**Background**

We make laboratory diagnostics and sell them through dealers to hospital and food laboratories. These customers identify bacteria and test their response to antibiotics on disposable cards. They need a benchtop microbial identification analyzer that fills, seals, incubates and reads the cards with little handling. We have a machine shop and final assembly, with suppliers for castings, mouldings, sheet metal, extrusions, rubber, gears, printed parts and electronics.

**Goals**

- Hold 60 cards (1 kg) and accept batches of ten with their tubes (0.3 kg).
- Fill a batch within two minutes by drawing the air down 0.95 bar and letting it back.
- Identify each card by its bar code.
- Seal each transfer straw, leaving a stub of at most 1.5 mm.
- Keep cards at 35.5 ± 1 °C.
- Read every well at three wavelengths every 15 minutes.
- Collect at least 60 finished cards.
- The operator may move a batch by hand once between filling and loading.

**Constraints**

- Cards: 90 × 57 × 3.2 mm, 16 g, 64 wells in 8 × 8 at 9.5 × 4.5 mm pitch. Straws: 2.5 mm polypropylene. Tubes: 12 × 75 mm, 3 ml each.
- At most 800 mm wide, 750 mm deep and 700 mm high, including everything that protrudes; at most 85 kg.
- 100 to 240 V mains; 300 W nominal at 230 V.
- Indoor bench, 15 to 30 °C, with saline drips and disinfectant. A spilled batch must not reach the electrics.
- Card holders and optical windows must be cleanable without tools.
- IEC 61010-1; opening a door must stop the motion behind it.
- 1,000 a year, at a factory cost below €9,000.

**Design reasoning**

**What ten cards and sixty cards demand**

Sixty readings in 15 minutes leave 15 s per card. The cards are light, so the motion loads are small. The worst imbalance in a round store is one half full: 30 × 16 g, with their common centre 69 mm from the axis, give about 0.33 N·m. The vacuum is the heavy load. A door sealed over 142 × 120 mm carries 0.095 N/mm² × 17,000 mm², about 1.6 kN.

**Sixty slots within a bench's depth**

A straight magazine at 6 mm pitch is 360 mm long. It must travel almost its own length past one reader, so it sweeps about 720 mm. With walls and a front, that breaks the 750 mm limit. A drum with 60 slots at 6° needs only 296 mm.

The drum's axis runs across the cabinet. Cards enter upright at the bottom slot and leave at the top slot, so loading sits below and reading above. The reader's belt also carries finished cards on to a chute, so disposal needs no motor of its own.

Filling sits above waste in a 275 mm left column. Loading and incubation take the rest. An automatic transfer between filling and loading would add an axis and a lift. The brief allows one hand movement, so a loose cassette does this job and saves the cost.

**Keeping the stations in line**

All stations stand on one 10 mm aluminium base. The track mounts and incubator walls are dowelled to it. The base weighs about 10.5 kg (0.389 m² × 10 mm × 2,700 kg/m³). In steel it would add 20 kg and take the 75 kg machine past its limit. The upright walls of incubator and loader are 6 and 8 mm plate, laser-cut, with their seating edges milled.

**Letting the air hold the door**

The chamber is a sawn aluminium extrusion with walls 10 to 12 mm thick. Its 128 mm roof, taken as built in at both edges, sees 0.095 × 128² / 2 / 10², about 8 MPa. A welded box would add seams that must stay airtight.

The 8 mm door plate closes from outside, so the vacuum presses it onto the chamber. A 20 N magnetic catch only has to start the silicone lip sealing. The same door, turned over, serves the load station.

The chamber holds 3.3 l. At its full 20 l/min, a two-stage pump would draw it down in 3.3 / 20 × ln(1.01 / 0.06) min, about 28 s, which leaves time for the slower last part and for venting.

**Cutting a straw 1.25 mm from the card**

A lead screw with 8 mm lead moves the cassette. Drag from 0.6 kg and the leaf springs is below 5 N, against 60 N rated. The track takes the cards past a bar code scanner, the sealer and the loader.

A hot wire cuts and seals in one pass; a cold blade would leave the straw open. The wire moves 24.3 mm down a 45° slope, or 17.2 mm down and 17.2 mm toward the card. The cassette has 0.3 mm play on each side, which could lengthen the stub. A spring leaf therefore pushes card and cassette against their stops at the wire.

**Turning the drum by one slot**

A slot is 3.8 mm wide at its middle for a 3.2 mm card. A single 5:1 belt would move the card's outer edge, at 137 mm radius, 0.86 mm per full motor step. That exceeds the play. Two belts, 3:1 and 5:1, reduce it to 0.29 mm. The drive is rated at 2 N·m, against the 0.33 N·m imbalance.

The shaft turns in two 6001 bearings. Drum and cards, estimated at 2.5 kg, overhang by 41 mm and put about 56 N on the inner bearing before belt tension. Its static rating is above 2 kN.

**Moving one card past eight channels**

Sixty-four fixed channels would read a card at once, but eight suffice if the card moves. Each of the two heads has eight channels at the wells' 4.5 mm pitch, with three LEDs per channel planned on its lamp board.

A rack and pinion pushes the card onto a toothed belt, and a sprung acetal guide holds it down. The two springs give about 6.7 N. Without guide and springs, the card's weight of 0.16 N would be all the belt had to grip with. Lifting the guide over its 16° ramp takes about 3.3 N, or 6.7 × (0.29 + 0.2 for friction), from an ejector rated at 8 N. The belt has to run along meanwhile, or its grip on the card would add to this. The belt then overcomes about 2 N of drag, or 0.02 N·m at its pulley, against 0.15 N·m rated.

Pushing out takes 0.8 s. Passing the whole card across both heads and back takes 4.4 s, and indexing 0.2 s. Sixty cards need about five and a half minutes. The belt leaves a returned card 16 mm short of its seat, and a replaceable acetal ramp pushes it home as the drum turns.

**Warm cards that can still be cleaned around**

Two fans circulate air from a 150 W heater through a ring-shaped plenum beside the drum. Foam 3 to 6 mm thick lines the metal walls. At the front and rear the drum passes only 2 mm from it.

Two thumb screws release the incubator cover. Each quarter of the drum then slides off its pegs after one more. The lamp side of each head folds down by 83°, so both windows can be wiped.

**One build for every mains voltage**

The heater takes 150 W and the pump 120 W. At 24 V the heater alone would add 6.3 A to the 4.2 A that all else draws, more than the 8.5 A supply chosen for the motors can give. Both run at 230 V from a tapped autotransformer instead.

Stepper motors count from optical flags or end stops, without encoders. Reed switches at the access door, hatch, incubator cover and load door cut the motor supplies behind them through a relay and a transistor in series.

A lock that held only with current would free the load door in a power cut, while the wire is still hot. This door's lock therefore springs shut, and current draws it back only once the wire has had time to cool. After a power cut the controller counts that time anew. It keeps the lock drawn back while the door is open; if the current fails then, the door can't be shut until it returns.

The wire's two leads loop freely inside the sealer housing, and the lamp leads follow the folding holders. The main looms lie in saddles. One vacuum hose joins pump and chamber.

**Shapes that suit a thousand a year**

The bowed fronts, top cover and plinth are injection moulded in flame-retardant ABS. The flat sides and rear are folded steel, which needs no moulds. One mould makes all four drum sections, and its 4,000 shots a year justify it. Their slots widen from the middle toward both ends so that they release. Brackets and chutes are laser-cut and folded. Accurate mounts are milled in two set-ups, which lets their feet be cut square to their bores.

**From bare base to closed cabinet**

The base lies on an open stand so that screws can enter from below. The drip tray and relays go on first, followed by transport, incubator, loader with reader, sealer, waste and vacuum modules. The rear panel brings its electronics. The complete front is built aside, where its rear screws can be reached, and comes off again as one for service. Sides, top and plinth close the cabinet.

**Check against the brief**

- **Size:** met by the cabinet. It is 726 of 800 mm wide, about 681 of 750 mm deep from door grip to rear bumpers, and 600 of 700 mm high. Plugs stick out sideways from the rear recesses; they must be chosen to fit the 74 mm left.
- **Mass:** expected to be met, at an estimated 75 kg against 85 kg; to be weighed.
- **Capacity:** met, with 60 slots and ten places in the cassette.
- **Filling:** pressure and the two minutes are to be tested.
- **Bar codes:** to be tested.
- **Stub:** 1.25 mm nominal; to be tested with worn strips and a draught on the wire.
- **Temperature:** to be tested. The thin foam is the weak spot; the spread between cards has to be worked out for rooms at 15 and 30 °C.
- **Reading interval:** met by calculation, about five and a half minutes of 15. Optical accuracy is to be tested.
- **Finished cards:** to be tested. Sixty cards are 1 l of solid plastic in a 5.3 l bin, but they fall at random and may pile up under the chute.
- **Handling:** met, with one move between filling and loading.
- **Cleaning:** met, by thumb screws and folding heads. How ABS and foam stand disinfectant is to be tested.
- **Power:** 100 to 240 V is met by the transformer's taps and the supply's range. 300 W is met while incubating: 150 W of heat and, with the supply's losses, about 115 W for the 24 V side make 265 W. With the pump's 120 W on top, the draw would reach 385 W. The controller therefore keeps the heater off while the pump runs, which leaves 120 + 115 = 235 W; whether the cards stay warm enough meanwhile is to be tested.
- **Spill:** missed at the track. The tray holds 0.2 l against 30 ml, but liquid gets there through the bed's openings, where three slotted switches stand; these need sealing or raised rims. The tray also ends behind the loading mouth, so the bed's front needs a gutter. Liquid running off the bed's front is to be tested.
- **Safety:** missed at the access door and the hatch. Both can be opened while the wire is still hot. Before release, they too must stay locked, even in a power cut, until it is cool enough to touch. Where a bolt can catch each of them, and how its leads get there, has still to be worked out; the model lacks these two locks. The rest is to be tested to IEC 61010-1, including how soon an opened door stops the motion, and how long the wire stays hot, which sets the operator's wait at every door.
- **Cost:** not costed yet against €9,000, which has to be done before release. The hand-moved cassette, shared door, repeated drum section and motors without encoders serve it.

Without encoders, a lost step shows only at the next flag. The sealer has no flag, so a way to notice lost steps there has to be worked out. The seating ramp will wear; a life test has to set when it is replaced.

design.py (build123d, millimetres) builds the pieces and their assembly, and ends with product, the parts list, where each made piece names the folder of its shop programs. Its other words: bodies: what moves as one, the first standing still; joins: how the copies of a body hold; joints: a tree, each at 0 in the pose drawn; stops: copies that meet at the end of a range; couples: gears, screws, belts and cables; followers: pushed along until they touch; springs: their two ends; cables: drawn only; order: each copy with the way it comes from, and how far; show: about six seconds of the product at work; bends: pressed aside as the other moves; yearly: how many are made in a year; spec: the ratings, loads, sizes and flows of such a product; drives: what moves each axis; tools: tool points with their payload. Part 1 of 6:

FILE: design.py
import functools
import math
from collections import namedtuple
from itertools import cycle

from build123d import *

# +x is the front, +y runs from the left side to the right; the origin lies on the bench under the front left seam.

PX, PY, PZ = Vector(1, 0, 0), Vector(0, 1, 0), Vector(0, 0, 1)
NX, NY, NZ = -PX, -PY, -PZ
CUT = Mode.SUBTRACT

# ---------------------------------------------------------------- cabinet
WIDTH, COLUMN = 720, 275  # over the side panels; the display column
REAR, NOTCH_X, NOTCH_Y = -518, -450, 36  # rear face, and the two corner recesses
FLOOR, SEAM, EAVES, ROOF, CREST = 74, 266, 500, 535, 600  # plinth top, middle seam, cover skirt, top, top of the column
WALL, THIN_WALL = 4, 2.5  # large and small mouldings
DRAFT, SHUT_OFF = math.tan(math.radians(0.7)), math.tan(math.radians(4))  # of walls, and of the notches where cavity and core meet
INSIDE_R, BREAK = WALL / 2, 0.3  # inside corners of the large mouldings; chamfer on cut edges that a hand meets
TIGHT, SLIP = 0.02, 0.02  # off a reamed or bored seat for a press fit; on it for a sliding one
GAP, EDGE = 0.75, 3  # half a seam; radius of the covers' edges
BACK = 1.5  # rear edge of the fronts
BOW_LOW, BOW_MID, BOW_LEFT, BOW_RIGHT = 80, 105, 44, 38  # the fronts at floor and seam, and at the top of column and access door
HUMP_FROM, HUMP_TO = -212, -8
HATCH_X, HATCH_Y, HATCH_PIVOT = -220, 611, (-204, 527)  # rear and right side of its opening
HATCH_REAR, HATCH_ROUND, HATCH_EDGE, HATCH_SWING = HATCH_X + 3, 16, 2, 110  # its rear face; radii of its rear edge and of the others
HATCH_GRIP = (310, 380, 22, 14, 9)  # from y, to y, length, depth, run of its ends
HATCH_RELIEF = (2, 14)  # its front edge is cut back under the pins' height, and swings 1.2 clear of the shut access door
HATCH_PIN_L = 28  # each pin runs through a wall and a rib of both cover and hatch
HATCH_PINS = (COLUMN - HATCH_PIN_L / 2, HATCH_Y + 1 - HATCH_PIN_L / 2)
STAY_T, STAY_R, STAY_SCREWS, STAY_PIN = 3, (38, 52, 62), [(18, -4), (54, -4)], (8, 55, 57, -42)  # about the pivot; the pin's size, length, radius and angle
STAY_Y = HATCH_PINS[0] + HATCH_PIN_L - THIN_WALL
WELL_D, WELL_INSET, WELL_DEPTH, WELL_BLEND = 13, 15, 36, 1.2
WELL_XS, MID_RAIL_Y = (-432, -283, -33), 245
LOW_WELLS = [(x, y) for y in (WELL_INSET, WIDTH - WELL_INSET) for x in WELL_XS if (x, y) != (WELL_XS[2], WELL_INSET)] + [(REAR + WELL_INSET, MID_RAIL_Y), (REAR + WELL_INSET, 466)]
HIGH_WELLS = [(WELL_XS[2], WELL_INSET), (-23, MID_RAIL_Y)]
FOOT_H, CUP_D, PLINTH_FRONT, ARCH_TOP, ARCH_R, BEAD, TAIL_Z = 12, 31, 48, 54, 48, 3, 42
SIDE_ARCH, FRONT_ARCH = (-430, -2), (55, WIDTH - 55)
FEET = [(x, y) for x, inset in ((22, 34), (-436, 58)) for y in (inset, WIDTH - inset)]
DECK_WINDOWS = [(-468, -255, 90, 630), (-215, 8, 60, 660)]
BASE_T, BASE_INSET, PLATE, THIN_PLATE, SHEET, PANEL_T = 10, 5.5, 8, 6, 2, 1.5
DECK = FLOOR - BASE_T
FRAME_TOP, RAIL = EAVES - 1, 20  # rail section
RAIL_Z, MID_RAIL_Z = FRAME_TOP - PANEL_T - RAIL / 2, FRAME_TOP - RAIL / 2
SIDES = (WELL_INSET, WIDTH - WELL_INSET)
PANEL_FRONT, WALL_EDGE = -PLATE - 0.5, 0.7  # the front wall's edge shows between side panel and door
PANEL_LENGTH, PANEL_MIDDLE = PANEL_FRONT - NOTCH_X, (PANEL_FRONT + NOTCH_X) / 2
PANEL_PINS, PANEL_PIN_Y, PANEL_LIP = (PANEL_MIDDLE - 166, PANEL_MIDDLE + 166), 11, 18
ACCESS_OPENING = (304, 590, 300)  # from y, to y, sill
VENT_AT, VENT_PITCH, VENT_D, SOUNDER = (-483, 470), 10, 5, (50, 40, 12)  # the sounder behind it: side, screws, depth
SOCKETS_15, SOCKETS_9 = [(-500, 394), (-500, 334)], [(-473, 391), (-473, 341)]  # D-sub shell sizes A and E
SOCKET_SPAN, SOCKET_SHELL, SOCKET_W, SOCKET_PLAY = {15: 33.3, 9: 25}, {15: 27.5, 9: 19.3}, 10.7, 0.8  # screws and rear shell to IEC 60807-3
INLET_AT, INLET_SPAN = (-497, 302), 82
REAR_FANS, REAR_FAN, BUMPERS = [(155, 395), (545, 395)], (120, 105), [(130, 476), (590, 476)]
REAR_COVER, REAR_COVER_H, REAR_COVER_INSET = (312, 677, 100, 310), 6, 13  # from y, to y, from z, to z
REAR_OPENING = (340, 470, 125, 250)  # behind that cover: the way to the transport motor

# ---------------------------------------------------------------- doors and control panel
PORT_OFFSET, WAVE_R, WAVE_BLEND = 96, 114, 120  # the seams swing round the round doors
FILL, LOAD = (138, SEAM + PORT_OFFSET), (406, SEAM - PORT_OFFSET)
DOOR_R, RECESS_R, RECESS_X, RECESS_BEVEL, RECESS_BLEND = 93, 97, 62, 7, 10
DOOR_PLATE_X, DOOR_PLATE_T, DOOR_FRONT, DOOR_DOME, DOOR_TILT = 66, 8, 105, 600, 6.5
MOUTH_W, MOUTH_H, MOUTH_RIM = 128, 106, (5, 2)  # chamber and load station; width and height of the rim round the load station
PIVOT, ARM_H, EAR_H, EAR_R = (86, -115), 28, 9, 5  # hidden hinge of the round doors
SHELL_WALL, DOOR_BOSSES = 3, [(y, z) for y in (-18, 18) for z in (-76, 76)]
CATCH_Y, REED_AT = 85, (42, 75)
DOOR_BUMPER = (14, DOOR_PLATE_X - RECESS_X, 75)  # across, high, under the load door's middle
LAMPS, LAMP_D, LAMP_THREAD = [(249, 430), (518, 236)], 39, 22
KNUCKLE_D, LEAF_T, LEAF_W, HINGE_INSET = 8, 2, 26, 1
Hinge = namedtuple("Hinge", "y way z length moving fixed")  # pin, the way its leaves point, lower end, heights of the screws
ACCESS_HINGE = Hinge(WIDTH - HINGE_INSET, -1, SEAM + 7, 225, (290, 365, 440), (305, 385, 462))
WASTE_HINGE = Hinge(HINGE_INSET, 1, FLOOR + 10, 165, (105, 165, 225), (120, 180, 240))
HINGE_HOLE, POST, SWING_BACK = 15, 50, 92  # screws from the pin; hexagon posts; where a door's wall is cut back to clear the wave
ACCESS_MAGNET, WASTE_MAGNET, REED_DROP, HATCH_REED = (291, 440), (261, 215), 60, (598, 490)  # a reed switch lies clear of the catch's field
WALL_MAGNET = (10, 6)  # it lies 2 under the wall's face, and holds a door with about 12 N
WASTE_GRIP = (74, 185, 255)  # four fingers hook behind the waste door's skin from below: to x, from y, to y
WASTE_RIBS, WASTE_RIB_H = [110 + 30 * k for k in range(5)], 8  # across the inside of the waste door
HINGE_BAR_T, ACCESS_BAR, WASTE_BAR = 4, (SEAM + 8, 466), (FLOOR + 10, SEAM - 12)  # steel channels in the doors
BAR_SEAT, BAR_HOLE, ACCESS_BOSSES, WASTE_BOSSES = 54, 38, (295, 370, 445), (125, 215)  # they are screwed to bosses: x, from the pin, heights
LEFT_POSTS, LOWER_POSTS = [(22, 290), (260, 310), (22, 455), (215, 457)], [(y, z) for y in (295, 700) for z in (98, 240)]
ARM_SCREW_Y, CLEVIS_SCREWS, CLEVIS_POSTS = -83, [(-84, -22), (-84, 22)], [(-101, -20), (-101, 20)]
KEEPER_AT, KEEPER_Z, LOCK_STROKE, HOOD_TOP = (44, 405, 240), (231, 251), 6, 227  # the keeper's eye, on the solenoid's side
PANEL_Z, PANEL_W, PANEL_H, PANEL_SAG, PANEL_SINK = 528, 246, 112, 7, 4.8
WINDOW, WINDOW_AT, BEZEL, BEZEL_AT = (101, 76), (-50, 3), (129, 90), (-42, 3)
SOFT_KEYS = [(12, 3 + 15 * k) for k in range(-2, 3)]
DIGIT_KEYS = [(57 + 18 * i, 41 - 16 * j) for j in range(3) for i in (-1, 0, 1)] + [(57, -7)]
OVAL_KEYS, ARROW_KEY = [(101, 28 - 24 * k) for k in range(3)], (57, -30)
KEY_D, KEY_TOP, OVAL, ARROW_PAD = 12, 4.6, (24, 18), (38, 25)
ARROW_SIDES, ARROW_SEAM = (17, 11), (0.8, 1.6)  # the arcs that part the four arrows: from the middle, radius; width and depth of their seams
LCD_SCREWS, KEY_SCREWS = [(y, z) for y in (-98, -4) for z in (-40, 46)], [(28, 43), (109, 43), (28, -37), (104, -37)]
KEY_BOARD, PANEL_BOSS, BOARD_T = (4, 115, -44, 49), 5, 1.6
SWITCH_H, PANEL_PLUG, DISPLAY_PLUG = 2.5, (60, -34), (14, 3)
KEY_SWITCHES = SOFT_KEYS + DIGIT_KEYS + OVAL_KEYS + [(ARROW_KEY[0] + dy, ARROW_KEY[1] + dz) for dy, dz in ((-12, 0), (12, 0), (0, -7), (0, 7))]

# ---------------------------------------------------------------- cards, cassette and transport
CARD_T, CARD_L, CARD_H, WELL_PITCH = 3.2, 90, 57, (9.5, 4.5)
CARDS, CARD_PITCH, FIRST_CARD, CARD_Y, CARD_TOP = 10, 15, -120, 372, 216
CARD_XS = [FIRST_CARD + k * CARD_PITCH for k in range(CARDS)]
TUBE_D, TUBE_L, TUBE_Y, STRAW_D, STRAW_Z = 12, 75, 357, 2.5, 202  # 12 x 75 test tubes
TRACK_Y, BED_POST, GUIDE_W, GUIDE_H, GUIDE_L, GUIDE_X = 402, 40, 56, 22, 95, 2
BED_TOP = FLOOR + BED_POST + THIN_PLATE
BED_X, BED_HALF, STRIP_W, CASSETTE_HALF, RIB_Y, TUBE_BOSS = (-452, 56), 65, 10, 54, 445.5, TUBE_D + 4.4
SIDE_PLAY, STOP_PLAY, STOP_H = 0.3, 0.1, 10  # from the cassette's feet to each strip; from a card to the cassette's stop, and that stop's height
STRIP_YS = (TUBE_Y - TUBE_BOSS / 2 - SIDE_PLAY - STRIP_W / 2, TRACK_Y + CASSETTE_HALF + STRIP_W / 2)
BED_SCREWS = [(x, y) for x in (-400, -245, -90) for y in STRIP_YS]
KEY_Y, KEY_H, LUG_H, SKIRT_FLARE = 16, 12, 10, (6, 1.4)  # the guides' key lies left of the track's middle; the cassette's rib and the block's lug lie right of it
TRANSPORT_STROKE, BLOCK_L, SCREW_LEAD = 350, 40, 8  # Tr8 x 8 lead screws
DRIVE_Z, DRIVE_Y, ROD_Y, MOTOR_X, END_MOUNT_X = 96, 388, 418, -462, -53
SCREW_FLOAT = 1.5  # each way: the motor alone locates the transport screw, and the end bearing slides in its seat
MOUNT_FOOT, MOUNT_SCREWS, MOUNT_DOWELS = (344, 447, 8), (357, 435), (349, 443)  # from y, to y, height
BLOCK_X = MOTOR_X + PLATE + 4 + TRANSPORT_STROKE  # rear face of the block at home
DETENT = (BLOCK_X + BLOCK_L / 2, BED_TOP + 12)
SCANNER_X, SCANNER_Z, SEALER_X = -128, 262, -150
DRIP_TRAY, DRIP_H, DRIP_WALL = (BED_X[0] + 0.5, END_MOUNT_X - 0.5, STRIP_YS[0] + 5.5, STRIP_YS[1] - 5.5), 7, 2  # under the bed's slot and windows; it holds 0.2 l, and ten tubes 0.03
DRIP_EARS = [(x, DRIP_TRAY[2] - 6) for x in (-350, -205)]
DRAIN_AT, DRAIN_D, DRAIN_BORE, DRAIN_L, CAP_L = (-80, TRACK_Y), 10, 6, 22, 10  # the tray is rinsed and let out through the base; the plinth's front arch leads to the cap

# ---------------------------------------------------------------- incubator
AXIS_X, SLOT_R, SLOTS, SECTIONS = -210, 80, 60, 4
AXIS_Z = CARD_TOP + SLOT_R
DRUM_Y, DRUM_L, SLOT_W, RIM_R, HUB_R, PEG_R = 527, 92, 3.8, 148, 70, 58
SEAT_Y = DRUM_Y - DRUM_L / 2  # a seated card's end
INCUBATOR_X, INCUBATOR_FLOOR, INCUBATOR_TOP, NEAR_WALL, BULKHEAD = (-364, -56), 140, 466, 470, 596
OUTSIDE = BULKHEAD + PLATE
LAYSHAFT_Z, HOUSING_L, HOUSING_D, HOUSING_PCD, HOUSING_FLANGE, JOURNAL = 108, 40, 34, 48, 8, 12.005 / 2
BEARING_D, BEARING_W, BEARING_FLOAT, SHIM = 28, 8, 0.2, 3  # 6001; the outer one floats in its seat
TAKE_UP, FLAT = 1, 0.5  # each way, at a belt's motor or layshaft; depth of a set screw's flat
HOME_R, SLOT_RAMP = 32, (8, 0.4, 1)  # the hub's home hole; length and flare of a slot's mouth, inside and outside
FIRST_STAGE, SECOND_STAGE, BELT_CENTRES = (2, 20, 60), (3, 20, 100), 99.2  # pitch and teeth: 3 x 5 = 15 : 1
FIRST_PLANE, SECOND_PLANE = OUTSIDE + SHIM + 3.5, OUTSIDE + 32.5
PLENUM_R, PLENUM_Y = (72, 144), 575
THIN_LINER, LINER, THICK_LINER = 3, 4, 6  # self-adhesive closed-cell foam on the metal walls, as thick as the carousel allows
STUB_R, STUB_TRACK = SLOT_R + CARD_TOP - STRAW_Z, 8  # the sealed stubs run in a track that is free of foam, 3 from the bare wall
PEG_SLOT, PEG_MOUTH = 4.2, (22, 9)  # a section slides outward off its pegs; length and width of the flare that leads it back on
READER_GAP, BLISTER = (-223.5, -200), (-120, 363, 439, 450)  # the reader stands in this gap; beside it the cover bulges round a card that is not yet home: to x, from z, to z, y
RAMP_Z, RAMP_SCREWS = AXIS_Z + 104, (45, 76)  # it bears on a card's end outside the straw's stub
RAMP = [(12, 456.5), (74, SEAT_Y - 0.7), (84, SEAT_Y - 0.7)]  # before the axis, y: 21 degrees
MOUTH_EYE = (461, 425)  # y, z: it sees a card that stands out further than the ramp takes, between the card's wells and its guide
COVER_DRAFT = 0.009  # of the incubator cover's walls
COVER_REED, PROBE_AT = (-192, 459), (108, 160)  # x, z; radius and angle of the probe that the air meets as it leaves the cards
AIR_FANS, AIR_FAN, AIR_BOX, HEATER_Z = [(-320, AXIS_Z), (-322, 428)], (60, 50), (-360, -282, 260, 464, 656), 362
EJECTOR_STROKE, SLIDER_L, SLIDER_T, SLIDER_Z, SLIDER_NOSE = 66, 118, 3, (386, 422), 576.5
SLIDER_GAP, SLIDER_FLAG = SLIDER_NOSE - SEAT_Y - CARD_L, 1  # at home: from its nose to a card, and how far its tail covers the switch's beam
SWITCH_PLATE = (-195, 618, 701)  # under the ejector block: to x, from y, to y
PINION_TEETH, PINION_Y, EJECTOR_X, EJECTOR_PIN = 18, 626, -228, (610, 398)  # module 1
PINION_Z, EJECTOR_FACE = SLIDER_Z[1] - 1 + PINION_TEETH / 2, AXIS_X + SLIDER_T / 2 + 0.15
LOADED_SLOTS = range(-9, -1)  # counted from the top slot; the carousel turns toward the front only

# ---------------------------------------------------------------- loader and reader
SUPPORT_X, SUPPORT_Y, SUPPORT_TOP = -273, (256, 332), 424
LOADER_STROKE, LOADER_Z, LOADER_X, LOADER_ROD_X, LOADER_MOTOR_Y = 117, 240, -244, -222, 305
CARRIAGE_Y, FINGER_T = (321, 353), 3
FINGER_TIP = SEAT_Y - LOADER_STROKE
READER_Y, READER_X, BELT_TOP, BELT_T, ROLLER_D = 377, -217, AXIS_Z + SLOT_R, 1.4, 16
ROLLER_Z = BELT_TOP - BELT_T - ROLLER_D / 2
TOP_ROLLERS = [(READER_Y + dy, ROLLER_Z) for dy in (-93, -73, -53, 0, 53, 73, 93)]
LOW_ROLLERS, IDLERS = [(READER_Y + dy, 299) for dy in (-67, 67)], [(READER_Y + dy, 328) for dy in (-32, 32)]
ROLLERS, READER_DRIVE, READER_TEETH = TOP_ROLLERS + LOW_ROLLERS + IDLERS, (READER_Y, 293.4), 30
READER_POSTS = [(READER_Y + side * dy, z) for dy, z in ((58, 342), (67, 410)) for side in (-1, 1)]
HEAD_YS, HEAD_W, HEAD_Z, HOLDER_W = (READER_Y - 26, READER_Y + 26), 30, (341, 428), 12
HEAD_BACK, HEAD_LAND = AXIS_X - SLOT_W / 2, AXIS_X + SLOT_W / 2  # the two faces that guide a card
HEAD_FRONT, HEAD_LEAD_IN, BELT_WAY, LAND_Z, HEAD_EAR = HEAD_LAND + HOLDER_W, (3, 30), (BELT_TOP - 5, BELT_TOP + 2), 360, 7  # length and angle of the lead-ins
HEAD_PIVOT, HEAD_STOP, HEAD_PIN, HEAD_SWING = (HEAD_FRONT - 5, 351), (8.5, -5.5), 3, 83  # the lamp side folds down, and both windows can be wiped
HEAD_MAGNET_Z, GLASS, HEAD_SINK = (LAND_Z + BELT_WAY[0]) / 2, (8, 36, 1), 0.2  # windows and magnets lie this far under their faces
CHANNELS = [BELT_TOP + CARD_H / 2 + (k - 3.5) * WELL_PITCH[1] for k in range(8)]
WINDOW_Z = (CHANNELS[0] + CHANNELS[-1]) / 2
HEAD_SCREWS, HEAD_DOWELS, LAMP_SCREWS = [(-10, HEAD_MAGNET_Z), (10, 420)], [(10, HEAD_MAGNET_Z), (-10, 420)], [(-10, 384), (10, 422)]  # from a head's middle, z
LAMP_BOARD, LAMP_BOARD_Z, LAMP_PLUG = (HEAD_W, 72), WINDOW_Z, (0, -30)
DETECTOR_BOARD, DETECTOR_BOARD_Z, DETECTOR_PLUG = (36, 86), 388, (0, -37)
GUIDE_Z, GUIDE_BAR_H, SHOULDER, GUIDE_SCREWS, GUIDE_GIVE = BELT_TOP + CARD_H - 4, 14, 12, (READER_Y - 60, READER_Y + 60), 2
GUIDE_LIFT, GUIDE_SPRING = 0.8, (0.6, 7.5, 15)  # by a card that passes under it; wire, outside and free length
GUIDE_HOLE, GUIDE_SLOT = 5.1, (6.8, 5.25)  # the screw at the carousel locates the guide; the other has 0.9 each way for its pitch and for warmth
GUIDE_END, GUIDE_RAMP = SEAT_Y - 2, (7, 2)  # length and rise of the lead-in toward the carousel
BRACKET_Z = GUIDE_Z + GUIDE_BAR_H + SHOULDER - SHEET

# ---------------------------------------------------------------- sealer
SEALER_AT, SEALER_SLOPE, SEALER_STROKE, SEALER_HALF = (SEALER_X, 312, 310), 45, 25, 20
SEALER_CUT, STUB = 24.3, 1.25  # the travel that leaves this stub of straw; it is calibrated in steps
WIRE_D, WIRE_X, WIRE_DROP, WIRE_GRIP = 1, 7, 22.5, 6.5
CROWDED_Y = CARD_Y - STOP_PLAY - SIDE_PLAY  # at the wire a leaf holds the card on the cassette's stop, and the cassette on the left strip
CROWDER_T, CROWDER_PRESS, CROWDER_CREST = 0.6, 1.5, 9  # that leaf, how far a card bends it, and its crest each side of the wire's middle: about 3 N
CROWDER_RAMP, CROWDER_ROOT, CROWDER_TAIL = 36, 20, (12, 4.5)  # lengths along the track; the tail's length and rise
SEALER = Pos(SEALER_AT) * Rot(-90 - SEALER_SLOPE, 0, 0)  # z runs down the slope
WIRE_Y = CROWDED_Y - STUB - WIRE_D / 2 - SEALER_CUT * math.cos(math.radians(SEALER_SLOPE))
HOLDER_Z, HOLDER_Y, HOLDER_T, CROSS_PIN_Z = (238, 256), 345, 14.5, 9
TERMINAL_D, TERMINAL_L, TERMINAL_BORE, CLAMP_Z, TAG_T = 8, 19, 3.5, 3.5, 0.8
TERMINAL_X = WIRE_X + (TERMINAL_BORE - WIRE_D) / 2  # a set screw presses the wire to the bore's inner side
TRAY_Z, SEALER_FRONT, SEALER_SLOT, SEALER_NOSE, SEALER_BLOCK = 186, 334, 5.1, 351, 23
WIRE_DRIVER_AT, WIRE_DRIVER, WIRE_DRIVER_SPAN = (SEALER_X, 269), (68, 24, 28), 80  # on the base, beside the sealer's foot
WIRE_LEAD_X, WIRE_PLUG_X, RISER_Y = 16, -28, 265  # its two terminals and its socket, from its middle; where their leads rise
SHIELD_Y, SHIELD_DEPTH, SHIELD_Z, SHIELD_NOTCH = 395, 55, (224, 290), (30, 7)  # the card leaf's wings pass through the notch
SPRING_T, SPRING_PRESS, SPRING_ARM, SPRING_SLOPE = 0.3, 1.5, 27, 9  # the card leaf, and how far a card lifts its tip: about 0.9 N

# ---------------------------------------------------------------- vacuum, waste and electrics
SHELF, WASTE_X, WASTE_Y = 297, -262, (38, 246)
CHAMBER_X, CHAMBER_WALL, CHAMBER_R, END_PLATE = -180, 10, 20, 10
GASKET_T, GASKET = 1.5, 1.25  # free, and squeezed by its screws
SEAL_W, SEAL_DEPTH, SEAL_LIP, CHAMBER_FACE = 7.5, 4, 1.9, DOOR_PLATE_X - 0.2  # the lip stands proud of the door; under vacuum the door bears on the chamber
SEAL_LAND, SEAL_FOOT, SEAL_INSIDE, SEAL_OUTSIDE = 1.5, 1.5, (0, 0.8, 4.4), (2.2, 2.2, 5.6)  # from mouth to groove; the foot's height; from the groove's inner wall at floor, root and edge
CHAMBER = (FILL[0] - MOUTH_W / 2 - CHAMBER_WALL, FILL[0] + MOUTH_W / 2 + CHAMBER_WALL, SHELF, FILL[1] + MOUTH_H / 2 + CHAMBER_WALL)
PORT_X, PORTS = CHAMBER_X - GASKET - END_PLATE, [(96, 360 + k * 38) for k in (1, 0, -1)]  # G1/8: pump, vent, pressure; a valve's barb sweeps 22.3 as it is screwed in
FILTER_L = 30  # between chamber and pump valve
CHUTE_X, CHUTE_Y, CHUTE_TOP = (AXIS_X - 8, AXIS_X + 8), (134, 244), 400  # longer than a card's diagonal
BIN_X, BIN_Y, BIN_H = (-256, -12), (WASTE_Y[0] + 1, WASTE_Y[1] - 1), 116
PUMP_AT, PUMP_FEET, BUFFER_H = (-375, 135), (120, 84), 15
PUMP_EARTH, PUMP_BOND = (PUMP_AT[0] - 25, PUMP_AT[1] + 44, FLOOR + BUFFER_H + 8), (PUMP_AT[0] - 25, 270)  # the ends of the strap across its buffers
TRANSFORMER_AT, RELAYS, RELAY_SPAN, EARTH_AT = (-418, 560), [(-418, 655), (-360, 655)], 48, (-455, 625)
FUSE_AT, FUSE_SPAN, LEAD_CLIPS, LEAD_CLIP_H = (-305, 650), 45, [(-503, y) for y in (330, 600)], 12  # the pump's lead hangs under the rear panel's top lip
SUPPLY_AT, SUPPLY = (547, 212), (115, 215, 30)
SUPPLY_STEP, SUPPLY_LEAD_X, SUPPLY_LEAD_YS = 16, -495, (570, 520)  # its terminals stand in a step under a cover; mains in, 24 V out
MAIN_BOARD_AT, MAIN_BOARD, MAIN_BOARD_POST = (350, 345), (220, 150), 10
REAR_STUD, BONDS = (-500, 630), [(-300, 26), (-300, WIDTH - 26)]  # earth: the rear panel's stud, and the base's screws for the side panels' straps
HEATER_EARTH, HEATER_BOND = (-300, 290), (-275, 625)  # the base is anodised, so the heater has a strap: its stud in the air box (x, z), and its screw in the base
SADDLE_H, LOW_RUN_Y, LOOM_HOLES, LOOM_GROMMET = 10, 490, [(250, 462), (560, 245)], (25, 20)  # the looms' ways; their holes in the front wall pass a 6-way plug
MAIN_BOARD_HOLES = [(u, v) for u in (-104, 0, 104) for v in (-69, 69)] + [(-87, 0), (87, -34), (87, 10)]
MOTORS = ("sealer", "loader", "transport", "reader", "carousel", "ejector")
SIDE_PLUGS, TOP_PLUGS, PIN_PITCH = 99, 61, 2.5
PLUGS = {  # on the main board
    **{name: (30 * k - 75, -63) for k, name in enumerate(MOTORS)},
    **{name: (-SIDE_PLUGS, v) for name, v in (("fill door", 53), ("sockets", 25), ("bin", -3), ("left fan", -22), ("carousel home", -36), ("sounder", -50))},
    **{name: (SIDE_PLUGS, v) for name, v in (("supply", -42), ("relays", -23), ("incubator", -2), ("load door", 19), ("lock", 30), ("fans", 44), ("hatch", 58.5))},
    **{name: (u, TOP_PLUGS) for name, u in (("vacuum", -78), ("doors", -56), ("panel", -36), ("wire", -18), ("cover", 0), ("loader home", 13), ("optics", 35), ("scanner", 59), ("track", 81))},
    **{name: (u, TOP_PLUGS - 14) for name, u in (("reader mouth", 67), ("ejector home", 83))},
}


# ================================================================ features that many pieces share
def aim(at, way, x_dir=None):
    """A place whose z axis points along way."""
    return Location(Plane(origin=at, z_dir=way, x_dir=x_dir))


def block(x0, x1, y0, y1, z0, z1, mode=Mode.ADD):
    with Locations(((x0 + x1) / 2, (y0 + y1) / 2, (z0 + z1) / 2)):
        Box(abs(x1 - x0), abs(y1 - y0), abs(z1 - z0), mode=mode)


def rod(at, way, d, length, mode=Mode.ADD):
    with Locations(aim(at, way)):
        Cylinder(d / 2, length, align=(Align.CENTER, Align.CENTER, Align.MIN), mode=mode)


def peg(at, way, d, length, mode=Mode.ADD, draft=DRAFT):
    """A moulded boss or cored hole, d across at the point given, that widens along way."""
    with Locations(aim(at, way)):
        Cone(d / 2, d / 2 + length * draft, length, align=(Align.CENTER, Align.CENTER, Align.MIN), mode=mode)


def across(axis, at):
    """The sketch plane square to an axis: X draws in (y, z), Y in (x, z), Z in (x, y)."""
    return {"X": Plane.YZ.offset(at), "Y": Plane.XZ.offset(-at), "Z": Plane.XY.offset(at)}[axis]


def outline(corners, plane=Plane.XY):
    """A face through corners (u, v) or (u, v, radius)."""
    with BuildSketch() as sketch:
        Polygon(*[c[:2] for c in corners], align=None)
        for radius in {c[2] for c in corners if len(c) > 2}:
            fillet([v for v in sketch.vertices() if any(c[2:] == (radius,) and math.dist(c[:2], (v.X, v.Y)) < 1e-6 for c in corners)], radius)
    return plane * sketch.face()


def oblong(u0, u1, v0, v1, radius=0):
    return [(u, v, radius) if radius else (u, v) for u, v in ((u0, v0), (u1, v0), (u1, v1), (u0, v1))]


def prism(axis, start, end, corners, mode=Mode.ADD):
    extrude(outline(corners, across(axis, start)), end - start, dir={"X": PX, "Y": PY, "Z": PZ}[axis], mode=mode)


def drafted(axis, start, end, corners, mode=Mode.ADD, draft=DRAFT):
    """A moulded prism whose corners(inset) draw in from start to end."""
    loft([outline(corners(0), across(axis, start)), outline(corners(abs(end - start) * draft), across(axis, end))], ruled=True, mode=mode)


def pad(axis, start, end, u0, u1, v0, v1, radius=0, mode=Mode.ADD, draft=DRAFT):
    drafted(axis, start, end, lambda e: oblong(u0 + e, u1 - e, v0 + e, v1 - e, radius and radius - e), mode, draft)


def turned(points, mode=Mode.ADD):
    """A solid of revolution about z through points (radius, z)."""
    revolve(outline(points, Plane.XZ), Axis.Z, mode=mode)


def folded(axis, start, end, line, t, tight=1):
    """Sheet of thickness t along a middle line, bent to an inside radius of tight x t."""
    line = [Vector(*p) for p in line]
    ways = [(b - a).normalized() for a, b in zip(line, line[1:])]
    sides = []
    for side in (1, -1):
        corners = []
        for k, point in enumerate(line):
            a, b = ways[max(k - 1, 0)], ways[min(k, len(ways) - 1)]
            point = point + PZ.cross(a + b) * (side * t / 2 / (1 + a.dot(b)))
            turn = a.cross(b).Z * side
            corners.append((point.X, point.Y, (tight + (turn < 0)) * t) if abs(turn) > 1e-6 else (point.X, point.Y))
        sides += corners[::side]
    prism(axis, start, end, sides)


def flange(start, end, out, up, length, t):
    """A square bend and leg on the edge start-end of a sheet's outer face; length is measured outside."""
    start, end = Vector(start), Vector(end)
    plane = Plane(origin=start, x_dir=out, z_dir=out.cross(up))
    with BuildSketch() as section:
        with BuildLine():
            RadiusArc((0, 0), (2 * t, 2 * t), -2 * t)
            Polyline((2 * t, 2 * t), (2 * t, length), (t, length), (t, 2 * t))
            RadiusArc((t, 2 * t), (0, t), t)
            Line((0, t), (0, 0))
        make_face()
    extrude(plane * section.face(), (end - start).length, dir=(end - start).normalized())


def polar(radius, degrees):
    return radius * math.cos(math.radians(degrees)), radius * math.sin(math.radians(degrees))


def square(u, v, pitch):
    return [(u + i * pitch / 2, v + j * pitch / 2) for i in (-1, 1) for j in (-1, 1)]


def along_x(x, spots):
    return [(x, y, z) for y, z in spots]


def along_y(y, spots):
    return [(x, y, z) for x, z in spots]


def along_z(z, spots):
    return [(x, y, z) for x, y in spots]


def spot(place, *point):
    return (place * Pos(*point)).position


def heading(place, way):
    return spot(place, way) - place.position


def bow_circle(top_x, top_z):
    """Centre (x, z) and radius of a bowed front."""
    arc = Edge.make_three_point_arc((BOW_LOW, FLOOR), (BOW_MID, SEAM), (top_x, top_z))
    return arc.arc_center.X, arc.arc_center.Y, arc.radius


def bow_x(bow, z):
    return bow[0] + math.sqrt(bow[2] ** 2 - (z - bow[1]) ** 2)


def on_bow(bow, y, z, depth=0):
    """A place on a bowed front, facing out."""
    normal = Vector(bow_x(bow, z) - bow[0], 0, z - bow[1]).normalized()
    return aim(Vector(bow_x(bow, z), y, z) - normal * depth, normal, PY)


# ================================================================ where the modules stand
LEFT_BOW, RIGHT_BOW = bow_circle(BOW_LEFT, CREST), bow_circle(BOW_RIGHT, ROOF)
FILL_DOOR, LOAD_DOOR = Pos(0, *FILL), Pos(0, *LOAD) * Rot(180, 0, 0)  # one door, turned over
ROUND_DOORS = (FILL_DOOR, LOAD_DOOR)
PANEL = on_bow(LEFT_BOW, COLUMN / 2, PANEL_Z, PANEL_SINK)
SIDE_PANELS = [Pos(PANEL_MIDDLE, 0, FLOOR), Pos(PANEL_MIDDLE, WIDTH, FLOOR) * Rot(0, 0, 180)]
SIDE_RAILS = [Pos(-PLATE, y, RAIL_Z) for y in SIDES]
GUIDES = [Pos(GUIDE_X, TRACK_Y, BED_TOP), Pos(GUIDE_X, FILL[0] + TRACK_Y - LOAD[0], FILL[1] - MOUTH_H / 2)]
STRIPS = [Pos(0, y, BED_TOP) for y in STRIP_YS]
STAY_STOP = aim((HATCH_PIVOT[0] + polar(*STAY_PIN[2:])[0], MID_RAIL_Y - RAIL / 2, HATCH_PIVOT[1] + polar(*STAY_PIN[2:])[1]), PY)
DRUM = aim((AXIS_X, DRUM_Y, AXIS_Z), PY, PZ)  # x points at the top slot
SECTION_PLACES = [DRUM * Rot(0, 0, k * 360 / SECTIONS) for k in range(SECTIONS)]
HOUSINGS = [aim((AXIS_X, OUTSIDE - HOUSING_L, z), PY, PZ) for z in (AXIS_Z, LAYSHAFT_Z)]
TRANSPORT_MOTOR, LOADER_MOTOR = aim((MOTOR_X, DRIVE_Y, DRIVE_Z), PX, PZ), aim((LOADER_X, LOADER_MOTOR_Y, LOADER_Z), PY, PX)
TRANSPORT_NUT, LOADER_NUT = aim((BLOCK_X + BLOCK_L, DRIVE_Y, DRIVE_Z), PX, PZ), aim((LOADER_X, CARRIAGE_Y[0], LOADER_Z), NY, PZ)
CAROUSEL_MOTOR = aim((AXIS_X + BELT_CENTRES, BULKHEAD, LAYSHAFT_Z), PY, PZ)
READER_MOTOR, EJECTOR_MOTOR = aim((READER_X - THIN_PLATE, *READER_DRIVE), PX, NY + PZ), aim((EJECTOR_X, PINION_Y, PINION_Z), PX, PY)
HEADS = [Pos(0, y, 0) for y in HEAD_YS]
HEAD_PINS = [HEAD_PIVOT, (HEAD_PIVOT[0] + HEAD_STOP[0], HEAD_PIVOT[1] + HEAD_STOP[1])]
LAMP_BOARDS = [aim((HEAD_FRONT + BOARD_T, y, LAMP_BOARD_Z), NX, NY) for y in HEAD_YS]
DETECTOR_BOARDS = [aim((READER_X - THIN_PLATE - BOARD_T, y, DETECTOR_BOARD_Z), PX, PY) for y in HEAD_YS]
MAIN_BOARD_PLACE = aim((REAR + MAIN_BOARD_POST, *MAIN_BOARD_AT), PX, PY)
TRACK_SWITCHES = [aim((x, RIB_Y, BED_TOP - THIN_PLATE), PZ, PY) for x in (SCANNER_X, SEALER_X, AXIS_X)]
LOADER_SWITCH = aim((SUPPORT_X - PLATE, CARRIAGE_Y[0] + 7, LOADER_Z), PX, PZ)
INDEX_SWITCH = aim((AXIS_X, DRUM_Y, INCUBATOR_FLOOR - SHEET), PZ, PY)
EJECTOR_SWITCH = aim((AXIS_X, SLIDER_NOSE + SLIDER_L - SLIDER_FLAG, SLIDER_Z[0] - 7), PZ, PX)
SWITCH_SPAN = 19
CATCHES = [aim(spot(door, RECESS_X, CATCH_Y, 0), PX, PZ) for door in ROUND_DOORS]
DOOR_REEDS = [aim((RECESS_X, y + side * REED_AT[0], z + REED_AT[1]), PX, Vector(0, *polar(1, -side * 29))) for (y, z), side in ((FILL, 1), (LOAD, -1))]
CATCH_SPAN = 26
ACCESS_POSTS, WASTE_POSTS = [[(y, z), (y, z - REED_DROP)] for y, z in (ACCESS_MAGNET, WASTE_MAGNET)]  # the magnets of catch and switch
REEDS = [aim((-1, *at), PX) for at in (ACCESS_POSTS[1], WASTE_POSTS[1], HATCH_REED)] + [aim((COVER_REED[0], BULKHEAD + 1, COVER_REED[1]), NY)]
PANEL_STUDS = [panel * Pos(0, PANEL_PIN_Y, 0) for panel in SIDE_PANELS] + [Pos(*REAR_STUD, FLOOR)]
EYES = [aim((-70, RIB_Y, BED_TOP), PZ), aim((AXIS_X - 110, NEAR_WALL + THIN_PLATE, AXIS_Z), PY), aim((AXIS_X, WASTE_Y[0] + 4, FLOOR + BIN_H + 12), PY),
        aim((AXIS_X - HOME_R, NEAR_WALL + THIN_PLATE, AXIS_Z), PY), aim((READER_X, *MOUTH_EYE), PX)]  # cassette, slot, bin, carousel home, reader mouth
THERMISTOR = aim((AIR_FANS[0][0], AIR_BOX[4], HEATER_Z - 30), PY)
CARD_PROBE = aim((AXIS_X + polar(*PROBE_AT)[0], NEAR_WALL + THIN_PLATE, AXIS_Z + polar(*PROBE_AT)[1]), PY)
HEATER_STUD = aim((HEATER_EARTH[0], AIR_BOX[4] - PANEL_T, HEATER_EARTH[1]), PY, PX)
TERMINALS = [Pos(SEALER_X + side * TERMINAL_X, WIRE_Y, HOLDER_Z[0]) * Rot(0, 0, 90 - 90 * side) for side in (-1, 1)]
GROMMETS = [aim((AIR_FANS[0][0], AIR_BOX[4], HEATER_Z + 28), PY)] + [aim((AIR_BOX[0], OUTSIDE + 14, z), NX) for _, z in AIR_FANS]
PUMP_MOUNTS = [(PUMP_AT[0] + i * PUMP_FEET[0] / 2, PUMP_AT[1] + j * PUMP_FEET[1] / 2) for i in (-1, 1) for j in (-1, 1)]
SECTION_MIDDLE = 180 / SECTIONS - 180 / SLOTS  # a section reaches from -3 to 87 degrees
PEGS = [polar(PEG_R, SECTION_MIDDLE + side * 24) for side in (-1, 1)]
CLAMP = polar(PEG_R, SECTION_MIDDLE)
CROWDER_X, CROWDER_Z = SEALER_X + CROWDER_CREST + CROWDER_RAMP, CARD_TOP - CARD_H + 1 + STOP_H / 2  # its root; it presses no higher than the stop stands
BELT_FORM = {2: (0.25, 0.75, 0.4, 6), 3: (0.38, 1.15, 0.85, 9)}  # by pitch: land under the pitch line, tooth, back, width
Pulley = namedtuple("Pulley", "place pitch teeth bore flat")  # flat: from the axis to where its set screw bears
PULLEYS = {
    "Motor pulley": Pulley(aim((AXIS_X + BELT_CENTRES, FIRST_PLANE, LAYSHAFT_Z), PY, PX), FIRST_STAGE[0], FIRST_STAGE[1], 5, 2),
    "Large lay pulley": Pulley(aim((AXIS_X, FIRST_PLANE, LAYSHAFT_Z), PY, PX), FIRST_STAGE[0], FIRST_STAGE[2], 8, 4 - FLAT),
    "Small lay pulley": Pulley(aim((AXIS_X, SECOND_PLANE, LAYSHAFT_Z), NY, PX), SECOND_STAGE[0], SECOND_STAGE[1], 8, 4 - FLAT),
    "Carousel pulley": Pulley(aim((AXIS_X, SECOND_PLANE, AXIS_Z), NY, PX), SECOND_STAGE[0], SECOND_STAGE[2], 12, 6 - FLAT),
    "Reader pulley": Pulley(aim((AXIS_X, *READER_DRIVE), PX, NY + NZ), 2, READER_TEETH, 5, 2),
}

# ================================================================ screwed joints: the holes of every piece come from this table
THREAD = {2.2: 1, 3: 0.5, 3.5: 1.6, 4: 0.7, 4.8: 2.2, 5: 0.8, 6: 1}  # pitch
CLEARANCE = {2.2: 2.7, 3: 3.4, 3.5: 4, 4: 4.5, 4.8: 5.5, 5: 5.5, 6: 6.6}
CLINCH = {"Clinch nut M3": (3, 4.2, 6.3, 1.5), "Clinch nut M4": (4, 5.4, 7.9, 2)}  # thread, shank, body, height
WASHERS = {"Washer M3": (3.2, 7, 0.5), "Large washer M3": (3.2, 9, 0.8), "Washer M4": (4.3, 9, 0.8), "Thick washer M4": (4.3, 12, 1.6)}  # bore, outside, thickness
# way: where the head looks; grip: from the head to the thread; sunk: counterbore; sets: the hole's play each way, where a piece is shifted or a long moulding shrinks and grows.
# The screws of motors, pulleys, carriages, rollers, hinges and pump go in with thread locker.
Fixing = namedtuple("Fixing", "screw way at through grip into sunk washer sets", defaults=[0, None, 0])


def on_washers(washer, fixing, sets=0):
    t = WASHERS[washer][2]
    return fixing._replace(at=[Vector(point) + fixing.way * t for point in fixing.at], grip=fixing.grip + t, washer=washer, sets=sets)


def spots(places, points):
    return [spot(place, *p) for place in places for p in points]


def pair(span, z=0):
    return [(-span / 2, 0, z), (span / 2, 0, z)]


def motor_screws(screw, motor, mount, grip, name, pitch=31, sunk=0):
    return Fixing(screw, heading(motor, PZ), spots([motor], along_z(grip, square(0, 0, pitch))), [mount], grip, name, sunk)


def nut_screws(nut, name, into):
    return Fixing("M3x12", heading(nut, PZ), spots([nut], [(*polar(8, 45 + 90 * k), 3.5) for k in range(4)]), [name], 3.5, into)


def from_below(points, into):
    return Fixing("M4x20", NZ, along_z(DECK, points), ["Base plate"], BASE_T, into)


def housing_screws(place):
    return Fixing("M4x16", PY, spots([place], [(*polar(HOUSING_PCD / 2, 60 + 120 * k), HOUSING_L) for k in range(3)]), ["Bulkhead"], PLATE, "Bearing housing")


def on_heads(x, points):
    return along_x(x, [(y + dy, z) for y in HEAD_YS for dy, z in points])


def switch_screws(places, into):
    return Fixing("M3x8", heading(places[0], NZ), spots(places, pair(SWITCH_SPAN, -3)), [], 3, into)


def saddles(way, points, into):
    return Fixing("Saddle", way, points, [], 0, into)


def hinge_points(hinge, heights, reach=HINGE_HOLE):
    return [(hinge.y + hinge.way * reach, z) for z in heights]


INCUBATOR_EDGES = (NEAR_WALL + THIN_PLATE / 2, BULKHEAD + PLATE / 2)
REAR_COVER_SCREWS = [edge + REAR_COVER_INSET * side for edge, side in zip(REAR_COVER, (1, -1, 1, -1))]
SEALER_SCREWS = [(y, -5) for y in (-14, 14)]
MOUNTS = (("Motor mount", MOTOR_X), ("End mount", END_MOUNT_X))
FIXINGS = {
    # frame
    "feet": Fixing("M5x16", NZ, along_z(FOOT_H - 5, FEET), ["Plinth"], 5 + WALL, "Nut M5"),
    "plinth": on_washers("Thick washer M4", Fixing("M4x12", NZ, along_z(DECK - WALL, [(x, y) for x, inset in ((28, 130), (-120, 30), (-330, 30), (-495, 330)) for y in (inset, WIDTH - inset)]), ["Plinth"], WALL, "Base plate"), sets=1.25),
    "front wall": from_below([(-PLATE / 2, y) for y in (19, 290, 500, 640)], "Front wall"),
    "rear panel": Fixing("M4x10", PZ, along_z(FLOOR + SHEET, [(-478, y) for y in (80, 280, 490, 645)]), ["Rear panel"], SHEET, "Base plate"),
    "side rails, front": Fixing("Flat M5x16", PX, along_x(0, [(y, RAIL_Z) for y in SIDES]), ["Front wall"], PLATE, "Side rail"),
    "side rails, rear": Fixing("M5x10", NX, along_x(NOTCH_X, [(y, RAIL_Z) for y in SIDES]), ["Rear panel"], SHEET, "Side rail"),
    "middle rail, front": Fixing("Flat M5x16", PX, [(0, MID_RAIL_Y, MID_RAIL_Z)], ["Front wall"], PLATE, "Middle rail"),
    "middle rail, rear": Fixing("M5x10", NX, [(REAR, MID_RAIL_Y, MID_RAIL_Z)], ["Rear panel"], SHEET, "Middle rail"),
    # covers and doors
    "left cover post": Fixing("Post 65", PZ, along_z(FRAME_TOP, HIGH_WELLS[:1]), [], PANEL_T, "Side rail"),
    "middle cover post": Fixing("Post 65", PZ, along_z(FRAME_TOP, HIGH_WELLS[1:]), [], 0, "Middle rail"),
    **{f"cover, {name}": on_washers("Washer M4", fixing, sets=TAKE_UP) for name, fixing in (
        ("sides", Fixing("M4x16", PZ, along_z(FRAME_TOP + WALL, LOW_WELLS[:5]), ["Top cover"], WALL + PANEL_T, "Side rail")),
        ("middle", Fixing("M4x12", PZ, along_z(FRAME_TOP + WALL, LOW_WELLS[5:6]), ["Top cover"], WALL, "Middle rail")),
        ("rear", Fixing("M4x12", PZ, along_z(FRAME_TOP + WALL, LOW_WELLS[6:]), ["Top cover", "Rear panel"], WALL + SHEET, "Clinch nut M4")),
        ("hump", Fixing("M4x12", PZ, along_z(CREST - WELL_DEPTH + WALL, HIGH_WELLS), ["Top cover"], WALL, "Post 65")))},
    "stay": Fixing("M4x6", PY, along_y(STAY_Y + THIN_WALL, [(HATCH_PIVOT[0] + dx, HATCH_PIVOT[1] + dz) for dx, dz in STAY_SCREWS]), ["Hatch"], THIN_WALL, "Hatch stay"),
    "left posts": Fixing("Post 50", NX, along_x(POST, LEFT_POSTS), [], 0, "Insert"),
    "lower posts": Fixing("Post 50", NX, along_x(POST, LOWER_POSTS), [], 0, "Insert"),
    "access posts": Fixing("Post 50", NX, along_x(POST + KNUCKLE_D, ACCESS_POSTS), [], 0, "Insert"),
    "waste posts": Fixing("Post 50", NX, along_x(POST + KNUCKLE_D, WASTE_POSTS), [], 0, "Insert"),
    **{f"{name} bar": on_washers("Washer M4", Fixing("M4x12", NX, along_x(BAR_SEAT - HINGE_BAR_T, hinge_points(hinge, heights, BAR_HOLE)), [f"{name.title()} hinge bar"], HINGE_BAR_T, "Insert"), sets=0.75)
       for name, hinge, heights in (("access", ACCESS_HINGE, ACCESS_BOSSES), ("waste", WASTE_HINGE, WASTE_BOSSES))},
    "left fascia": on_washers("Washer M4", Fixing("M4x16", NX, along_x(-PLATE, LEFT_POSTS), ["Front wall"], PLATE, "Post 50"), sets=0.75),
    "lower fascia": on_washers("Washer M4", Fixing("M4x16", NX, along_x(-PLATE, LOWER_POSTS), ["Front wall"], PLATE, "Post 50"), sets=0.75),

    **{f"{name} {what}": fixing for name, hinge, posts in (("access", ACCESS_HINGE, ACCESS_POSTS), ("waste", WASTE_HINGE, WASTE_POSTS)) for what, fixing in (
        ("hinge", Fixing("M4x8", PX, along_x(LEAF_T, hinge_points(hinge, hinge.fixed)), [f"{name.title()} hinge fixed leaf"], LEAF_T, "Front wall")),
        ("leaf", Fixing("M4x6", NX, along_x(KNUCKLE_D - LEAF_T, hinge_points(hinge, hinge.moving)), [f"{name.title()} hinge moving leaf"], LEAF_T, f"{name.title()} hinge bar")),
        ("magnets", Fixing("Pot magnet", NX, along_x(KNUCKLE_D, posts), [], 0, "Post 50")))},
    **{f"{name} {what}": fixing for name, door, fascia, catch, reed in zip(("fill", "load"), ROUND_DOORS, ("Left fascia", "Lower fascia"), CATCHES, DOOR_REEDS) for what, fixing in (
        ("shell", Fixing("T3.5x13", NX, spots([door], along_x(DOOR_PLATE_X + 3.5, DOOR_BOSSES)), ["Door plate"], DOOR_PLATE_T - 3.5, "Door shell", 3.5)),
        ("arm", Fixing("M3x12", NX, spots([door], [(DOOR_PLATE_X - 7, ARM_SCREW_Y, z) for z in (-9, 0, 9)]), ["Hinge arm"], 7, "Door plate")),
        ("clevis", Fixing("M4x12", PX, spots([door], along_x(RECESS_X, CLEVIS_SCREWS)), [fascia], WALL, "Hinge clevis")),
        ("clevis posts", Fixing("Post 50", NX, spots([door], along_x(POST, CLEVIS_POSTS)), [], 0, "Hinge clevis")),
        ("clevis feet", Fixing("M4x16", NX, spots([door], along_x(-PLATE, CLEVIS_POSTS)), ["Front wall"], PLATE, "Post 50")),
        ("catch", on_washers("Washer M3", Fixing("M3x8", NX, spots([catch], pair(CATCH_SPAN, -WALL)), [fascia], WALL, "Door catch"))),
        ("switch", on_washers("Washer M3", Fixing("M3x8", NX, spots([reed], pair(CATCH_SPAN, -WALL)), [fascia], WALL, "Door switch"))))},
    "keeper": Fixing("M3x16", PX, along_x(DOOR_PLATE_X + DOOR_PLATE_T, [(KEEPER_AT[1] - PLATE / 2, z) for z in (KEEPER_Z[0] + 5, KEEPER_Z[1] - 5)]), ["Door plate"], DOOR_PLATE_T, "Lock keeper"),
    "hood": Fixing("M4x8", PX, along_x(PANEL_T, [(y, KEEPER_AT[2]) for y in (375, 450)]), ["Load hood"], PANEL_T, "Front wall"),
    "lock": Fixing("M3x6", NZ, along_z(HOOD_TOP - PANEL_T, [(KEEPER_AT[0], KEEPER_AT[1] + dy) for dy in (10, 26)]), ["Load hood"], PANEL_T, "Lock solenoid"),
    "display": Fixing("T2.2x6.5", heading(PANEL, NZ), spots([PANEL], along_z(-PANEL_BOSS - BOARD_T, LCD_SCREWS)), ["Display"], BOARD_T, "Control panel"),
    "key board": Fixing("T2.2x6.5", heading(PANEL, NZ), spots([PANEL], along_z(-PANEL_BOSS - BOARD_T, KEY_SCREWS)), [], BOARD_T, "Control panel"),
    # transport
    "transport motor": motor_screws("M3x12", TRANSPORT_MOTOR, "Motor mount", PLATE, "Transport motor"),
    "transport nut": nut_screws(TRANSPORT_NUT, "Transport nut", "Transport block"),
    **{name.lower(): Fixing("M4x16", PZ, along_z(FLOOR + MOUNT_FOOT[2], [(x + PLATE / 2, y) for y in MOUNT_SCREWS]), [name], MOUNT_FOOT[2], "Base plate") for name, x in MOUNTS},
    "transport rod": Fixing("Set M4x8", PZ, [(END_MOUNT_X + PLATE / 2, ROD_Y, DRIVE_Z + 4 + 8)], [], -1, "End mount"),
    "bed posts": Fixing("Post 40", PZ, along_z(FLOOR, BED_SCREWS), [], 0, "Base plate"),
    "bed": Fixing("M4x20", PZ, along_z(BED_TOP + THIN_PLATE, BED_SCREWS), ["Guide strip", "Track bed"], 2 * THIN_PLATE, "Post 40"),
    "track guide": Fixing("M4x20", NZ, spots(GUIDES[:1], pair(60, -THIN_PLATE)), ["Track bed"], THIN_PLATE, "Cassette guide"),
    "track switches": switch_screws(TRACK_SWITCHES, "Track bed"),
    "drip tray": on_washers("Washer M3", Fixing("M3x8", PZ, along_z(FLOOR + DRIP_WALL, DRIP_EARS), ["Drip tray"], DRIP_WALL, "Base plate"), sets=0.5),
    # incubator
    "bulkhead": from_below([(x, INCUBATOR_EDGES[1]) for x in (-340, -275, -160, -72)], "Bulkhead"),
    "near wall": Fixing("M3x20", NZ, along_z(DECK, [(x, INCUBATOR_EDGES[0]) for x in (-340, -190, -80)]), ["Base plate"], BASE_T, "Incubator wall"),
    "main housing": housing_screws(HOUSINGS[0]),
    "lay housing": on_washers("Thick washer M4", housing_screws(HOUSINGS[1]), sets=1.25),  # it is shifted from outside to tension the second belt
    "carousel motor": on_washers("Large washer M3", motor_screws("M3x12", CAROUSEL_MOTOR, "Bulkhead", PLATE, "Carousel motor"), sets=TAKE_UP),
    "hub": Fixing("M4x12", NY, spots([DRUM], [(*polar(14, 120 * k), 1.5) for k in range(3)]), ["Hub plate"], THIN_PLATE, "Carousel shaft"),
    "sections": Fixing("Thumb M4x8", NY, spots(SECTION_PLACES, [(*CLAMP, -1.5)]), ["Carousel section"], 3, "Hub plate"),
    "plenum": Fixing("M3x8", NY, along_y(BULKHEAD - THIN_WALL, square(AXIS_X, AXIS_Z, 88)), ["Plenum"], THIN_WALL, "Bulkhead"),
    "air fans": Fixing("M4x30", PY, along_y(OUTSIDE + 25, [p for fan in AIR_FANS for p in square(*fan, AIR_FAN[1])]), [], 25, "Bulkhead"),
    "heater": Fixing("M3x8", PY, along_y(AIR_BOX[4], [(AIR_FANS[0][0] + dx, HEATER_Z) for dx in (-20, 20)]), ["Air box"], PANEL_T, "Air heater"),
    "air box": Fixing("M3x8", PY, along_y(OUTSIDE + PANEL_T, [(AIR_BOX[1] + 11, 290), (AIR_BOX[1] + 11, 435), (AIR_FANS[0][0], AIR_BOX[2] - 11)]), ["Air box"], PANEL_T, "Bulkhead"),
    "ejector motor": motor_screws("M3x12", EJECTOR_MOTOR, "Ejector block", PLATE, "Ejector motor", 26, 12),
    "pinion": Fixing("Set M3x3", PZ, [(AXIS_X + 4.5, PINION_Y, PINION_Z + 2 + 3)], [], 0, "Pinion"),
    **{name: Fixing("Set M3x5", heading(p.place, PX), [spot(p.place, p.flat + 5, 0, BELT_FORM[p.pitch][3] / 2 + 5)], [], 0, name) for name, p in PULLEYS.items()},
    "ejector cover": Fixing("M3x6", PX, along_x(EJECTOR_FACE + PANEL_T, [(618, 381), (642, 381), (632, 453)]), ["Ejector cover"], PANEL_T, "Ejector block"),
    "switch plate": Fixing("M3x12", NZ, along_z(SLIDER_Z[0] - 10 - THIN_PLATE, [(EJECTOR_X + 6, y) for y in (626, 642)]), ["Switch plate"], THIN_PLATE, "Ejector block"),
    "ejector switch": Fixing("M3x8", PZ, spots([EJECTOR_SWITCH], pair(SWITCH_SPAN)), [], 3, "Switch plate"),
    "ejector": Fixing("M4x16", NY, along_y(BULKHEAD, [(EJECTOR_X + 7, z) for z in (386, 453)]), ["Bulkhead"], PLATE, "Ejector block"),
    **{f"{name}, {wall}": Fixing("M3x8", way, [(x, y, z) for x, z in points], [sheet], SHEET, wall) for y, wall in zip(INCUBATOR_EDGES, ("Incubator wall", "Bulkhead")) for name, sheet, way, points in (
        ("rear", "Incubator shell", NX, [(INCUBATOR_X[0] - SHEET, z) for z in (180, 360)]),
        ("roof", "Incubator shell", PZ, [(x, INCUBATOR_TOP + SHEET) for x in (-322, -250)]),
        ("front", "Incubator floor", PX, [(INCUBATOR_X[1] + SHEET, z) for z in (170, 270)]))},
    "incubator floor": Fixing("M3x6", NX, along_x(INCUBATOR_X[0] - SHEET, [(y, INCUBATOR_FLOOR - 15) for y in (490, 585)]), ["Incubator shell", "Incubator floor"], 2 * SHEET, "Clinch nut M3"),
    "index switch": switch_screws([INDEX_SWITCH], "Nut M3")._replace(through=["Incubator floor"], grip=3 + SHEET),
    "incubator cover": Fixing("Thumb M4x8", NY, along_y(NEAR_WALL - 3, [(x, AXIS_Z - 9) for x in (-180, -85)]), ["Incubator cover"], 3, "Incubator wall"),
    "ramp": Fixing("M3x10", NY, along_y(BLISTER[3], [(AXIS_X + dx, RAMP_Z) for dx in RAMP_SCREWS]), ["Incubator cover"], 3, "Seating ramp"),
    "scanner": Fixing("M3x6", NZ, along_z(SCANNER_Z - SHEET, [(SCANNER_X + dx, 454) for dx in (-14, 14)]), ["Scanner bracket"], SHEET, "Barcode scanner"),
    "scanner bracket": Fixing("M3x6", NY, along_y(NEAR_WALL - SHEET, [(SCANNER_X + dx, SCANNER_Z - 15) for dx in (-14, 14)]), ["Scanner bracket"], SHEET, "Incubator wall"),
    # loader and reader
    "support foot": from_below([(SUPPORT_X - PLATE / 2, y) for y in (270, 318)], "Support wall"),
    "support edge": Fixing("M4x16", PY, along_y(NEAR_WALL + THIN_PLATE, [(SUPPORT_X - PLATE / 2, z) for z in (270, 385)]), ["Incubator wall"], THIN_PLATE, "Support wall"),
    "loader motor": motor_screws("M3x12", LOADER_MOTOR, "Loader mount", PLATE, "Loader motor"),
    "loader nut": nut_screws(LOADER_NUT, "Loader nut", "Loader carriage"),
    "loader rod": Fixing("Set M3x3", PX, [(LOADER_ROD_X + 3 + 3, LOADER_MOTOR_Y + PLATE / 2, LOADER_Z)], [], -2, "Loader mount"),
    "loader mount": Fixing("M4x16", NX, along_x(SUPPORT_X - PLATE, [(LOADER_MOTOR_Y + PLATE / 2, LOADER_Z + dz) for dz in (-8, 8)]), ["Support wall"], PLATE, "Loader mount"),
    "finger": Fixing("M3x12", PX, along_x(AXIS_X + FINGER_T / 2, [(CARRIAGE_Y[1] - 10, LOADER_Z + dz) for dz in (-9, 9)]), ["Loader finger"], FINGER_T, "Loader carriage"),
    "loader switch": switch_screws([LOADER_SWITCH], "Support wall"),
    "reader posts": Fixing("Post 50", PX, along_x(SUPPORT_X, READER_POSTS), [], 0, "Support wall"),
    "reader": Fixing("M4x12", PX, along_x(READER_X, READER_POSTS), ["Reader plate"], THIN_PLATE, "Post 50"),
    "reader motor": on_washers("Large washer M3", motor_screws("M3x10", READER_MOTOR, "Reader plate", THIN_PLATE, "Reader motor"), sets=TAKE_UP),
    "rollers": Fixing("Shoulder", PX, along_x(READER_X, ROLLERS), [], 0, "Reader plate"),
    "detectors": Fixing("M3x12", NX, on_heads(READER_X - THIN_PLATE - BOARD_T, HEAD_SCREWS), ["Reader plate"], THIN_PLATE + BOARD_T, "Optical head"),
    "lamps": Fixing("M3x8", PX, on_heads(HEAD_FRONT + BOARD_T, LAMP_SCREWS), [], BOARD_T, "Lamp holder"),
    "guide bar": Fixing("Shoulder", PZ, along_z(GUIDE_Z + GUIDE_BAR_H, [(AXIS_X, y) for y in GUIDE_SCREWS]), [], 0, "Insert"),
    "guide bracket": Fixing("M4x8", NX, along_x(READER_X - THIN_PLATE - SHEET, [(READER_Y + dy, BRACKET_Z - 13) for dy in (-72, 0, 72)]), ["Guide bracket"], SHEET, "Reader plate"),
    # sealer
    "sealer motor": Fixing("M3x6", heading(SEALER, NZ), spots([SEALER], [(0, y, -11) for y in (-17.5, 17.5)]), ["Sealer motor"], 1, "Sealer block"),
    **{f"sealer block, {name}": Fixing("M3x8", PX * side, spots([SEALER], along_x(side * (SEALER_HALF + PANEL_T), SEALER_SCREWS)), ["Sealer housing"], PANEL_T, "Sealer block") for name, side in (("rear", -1), ("front", 1))},
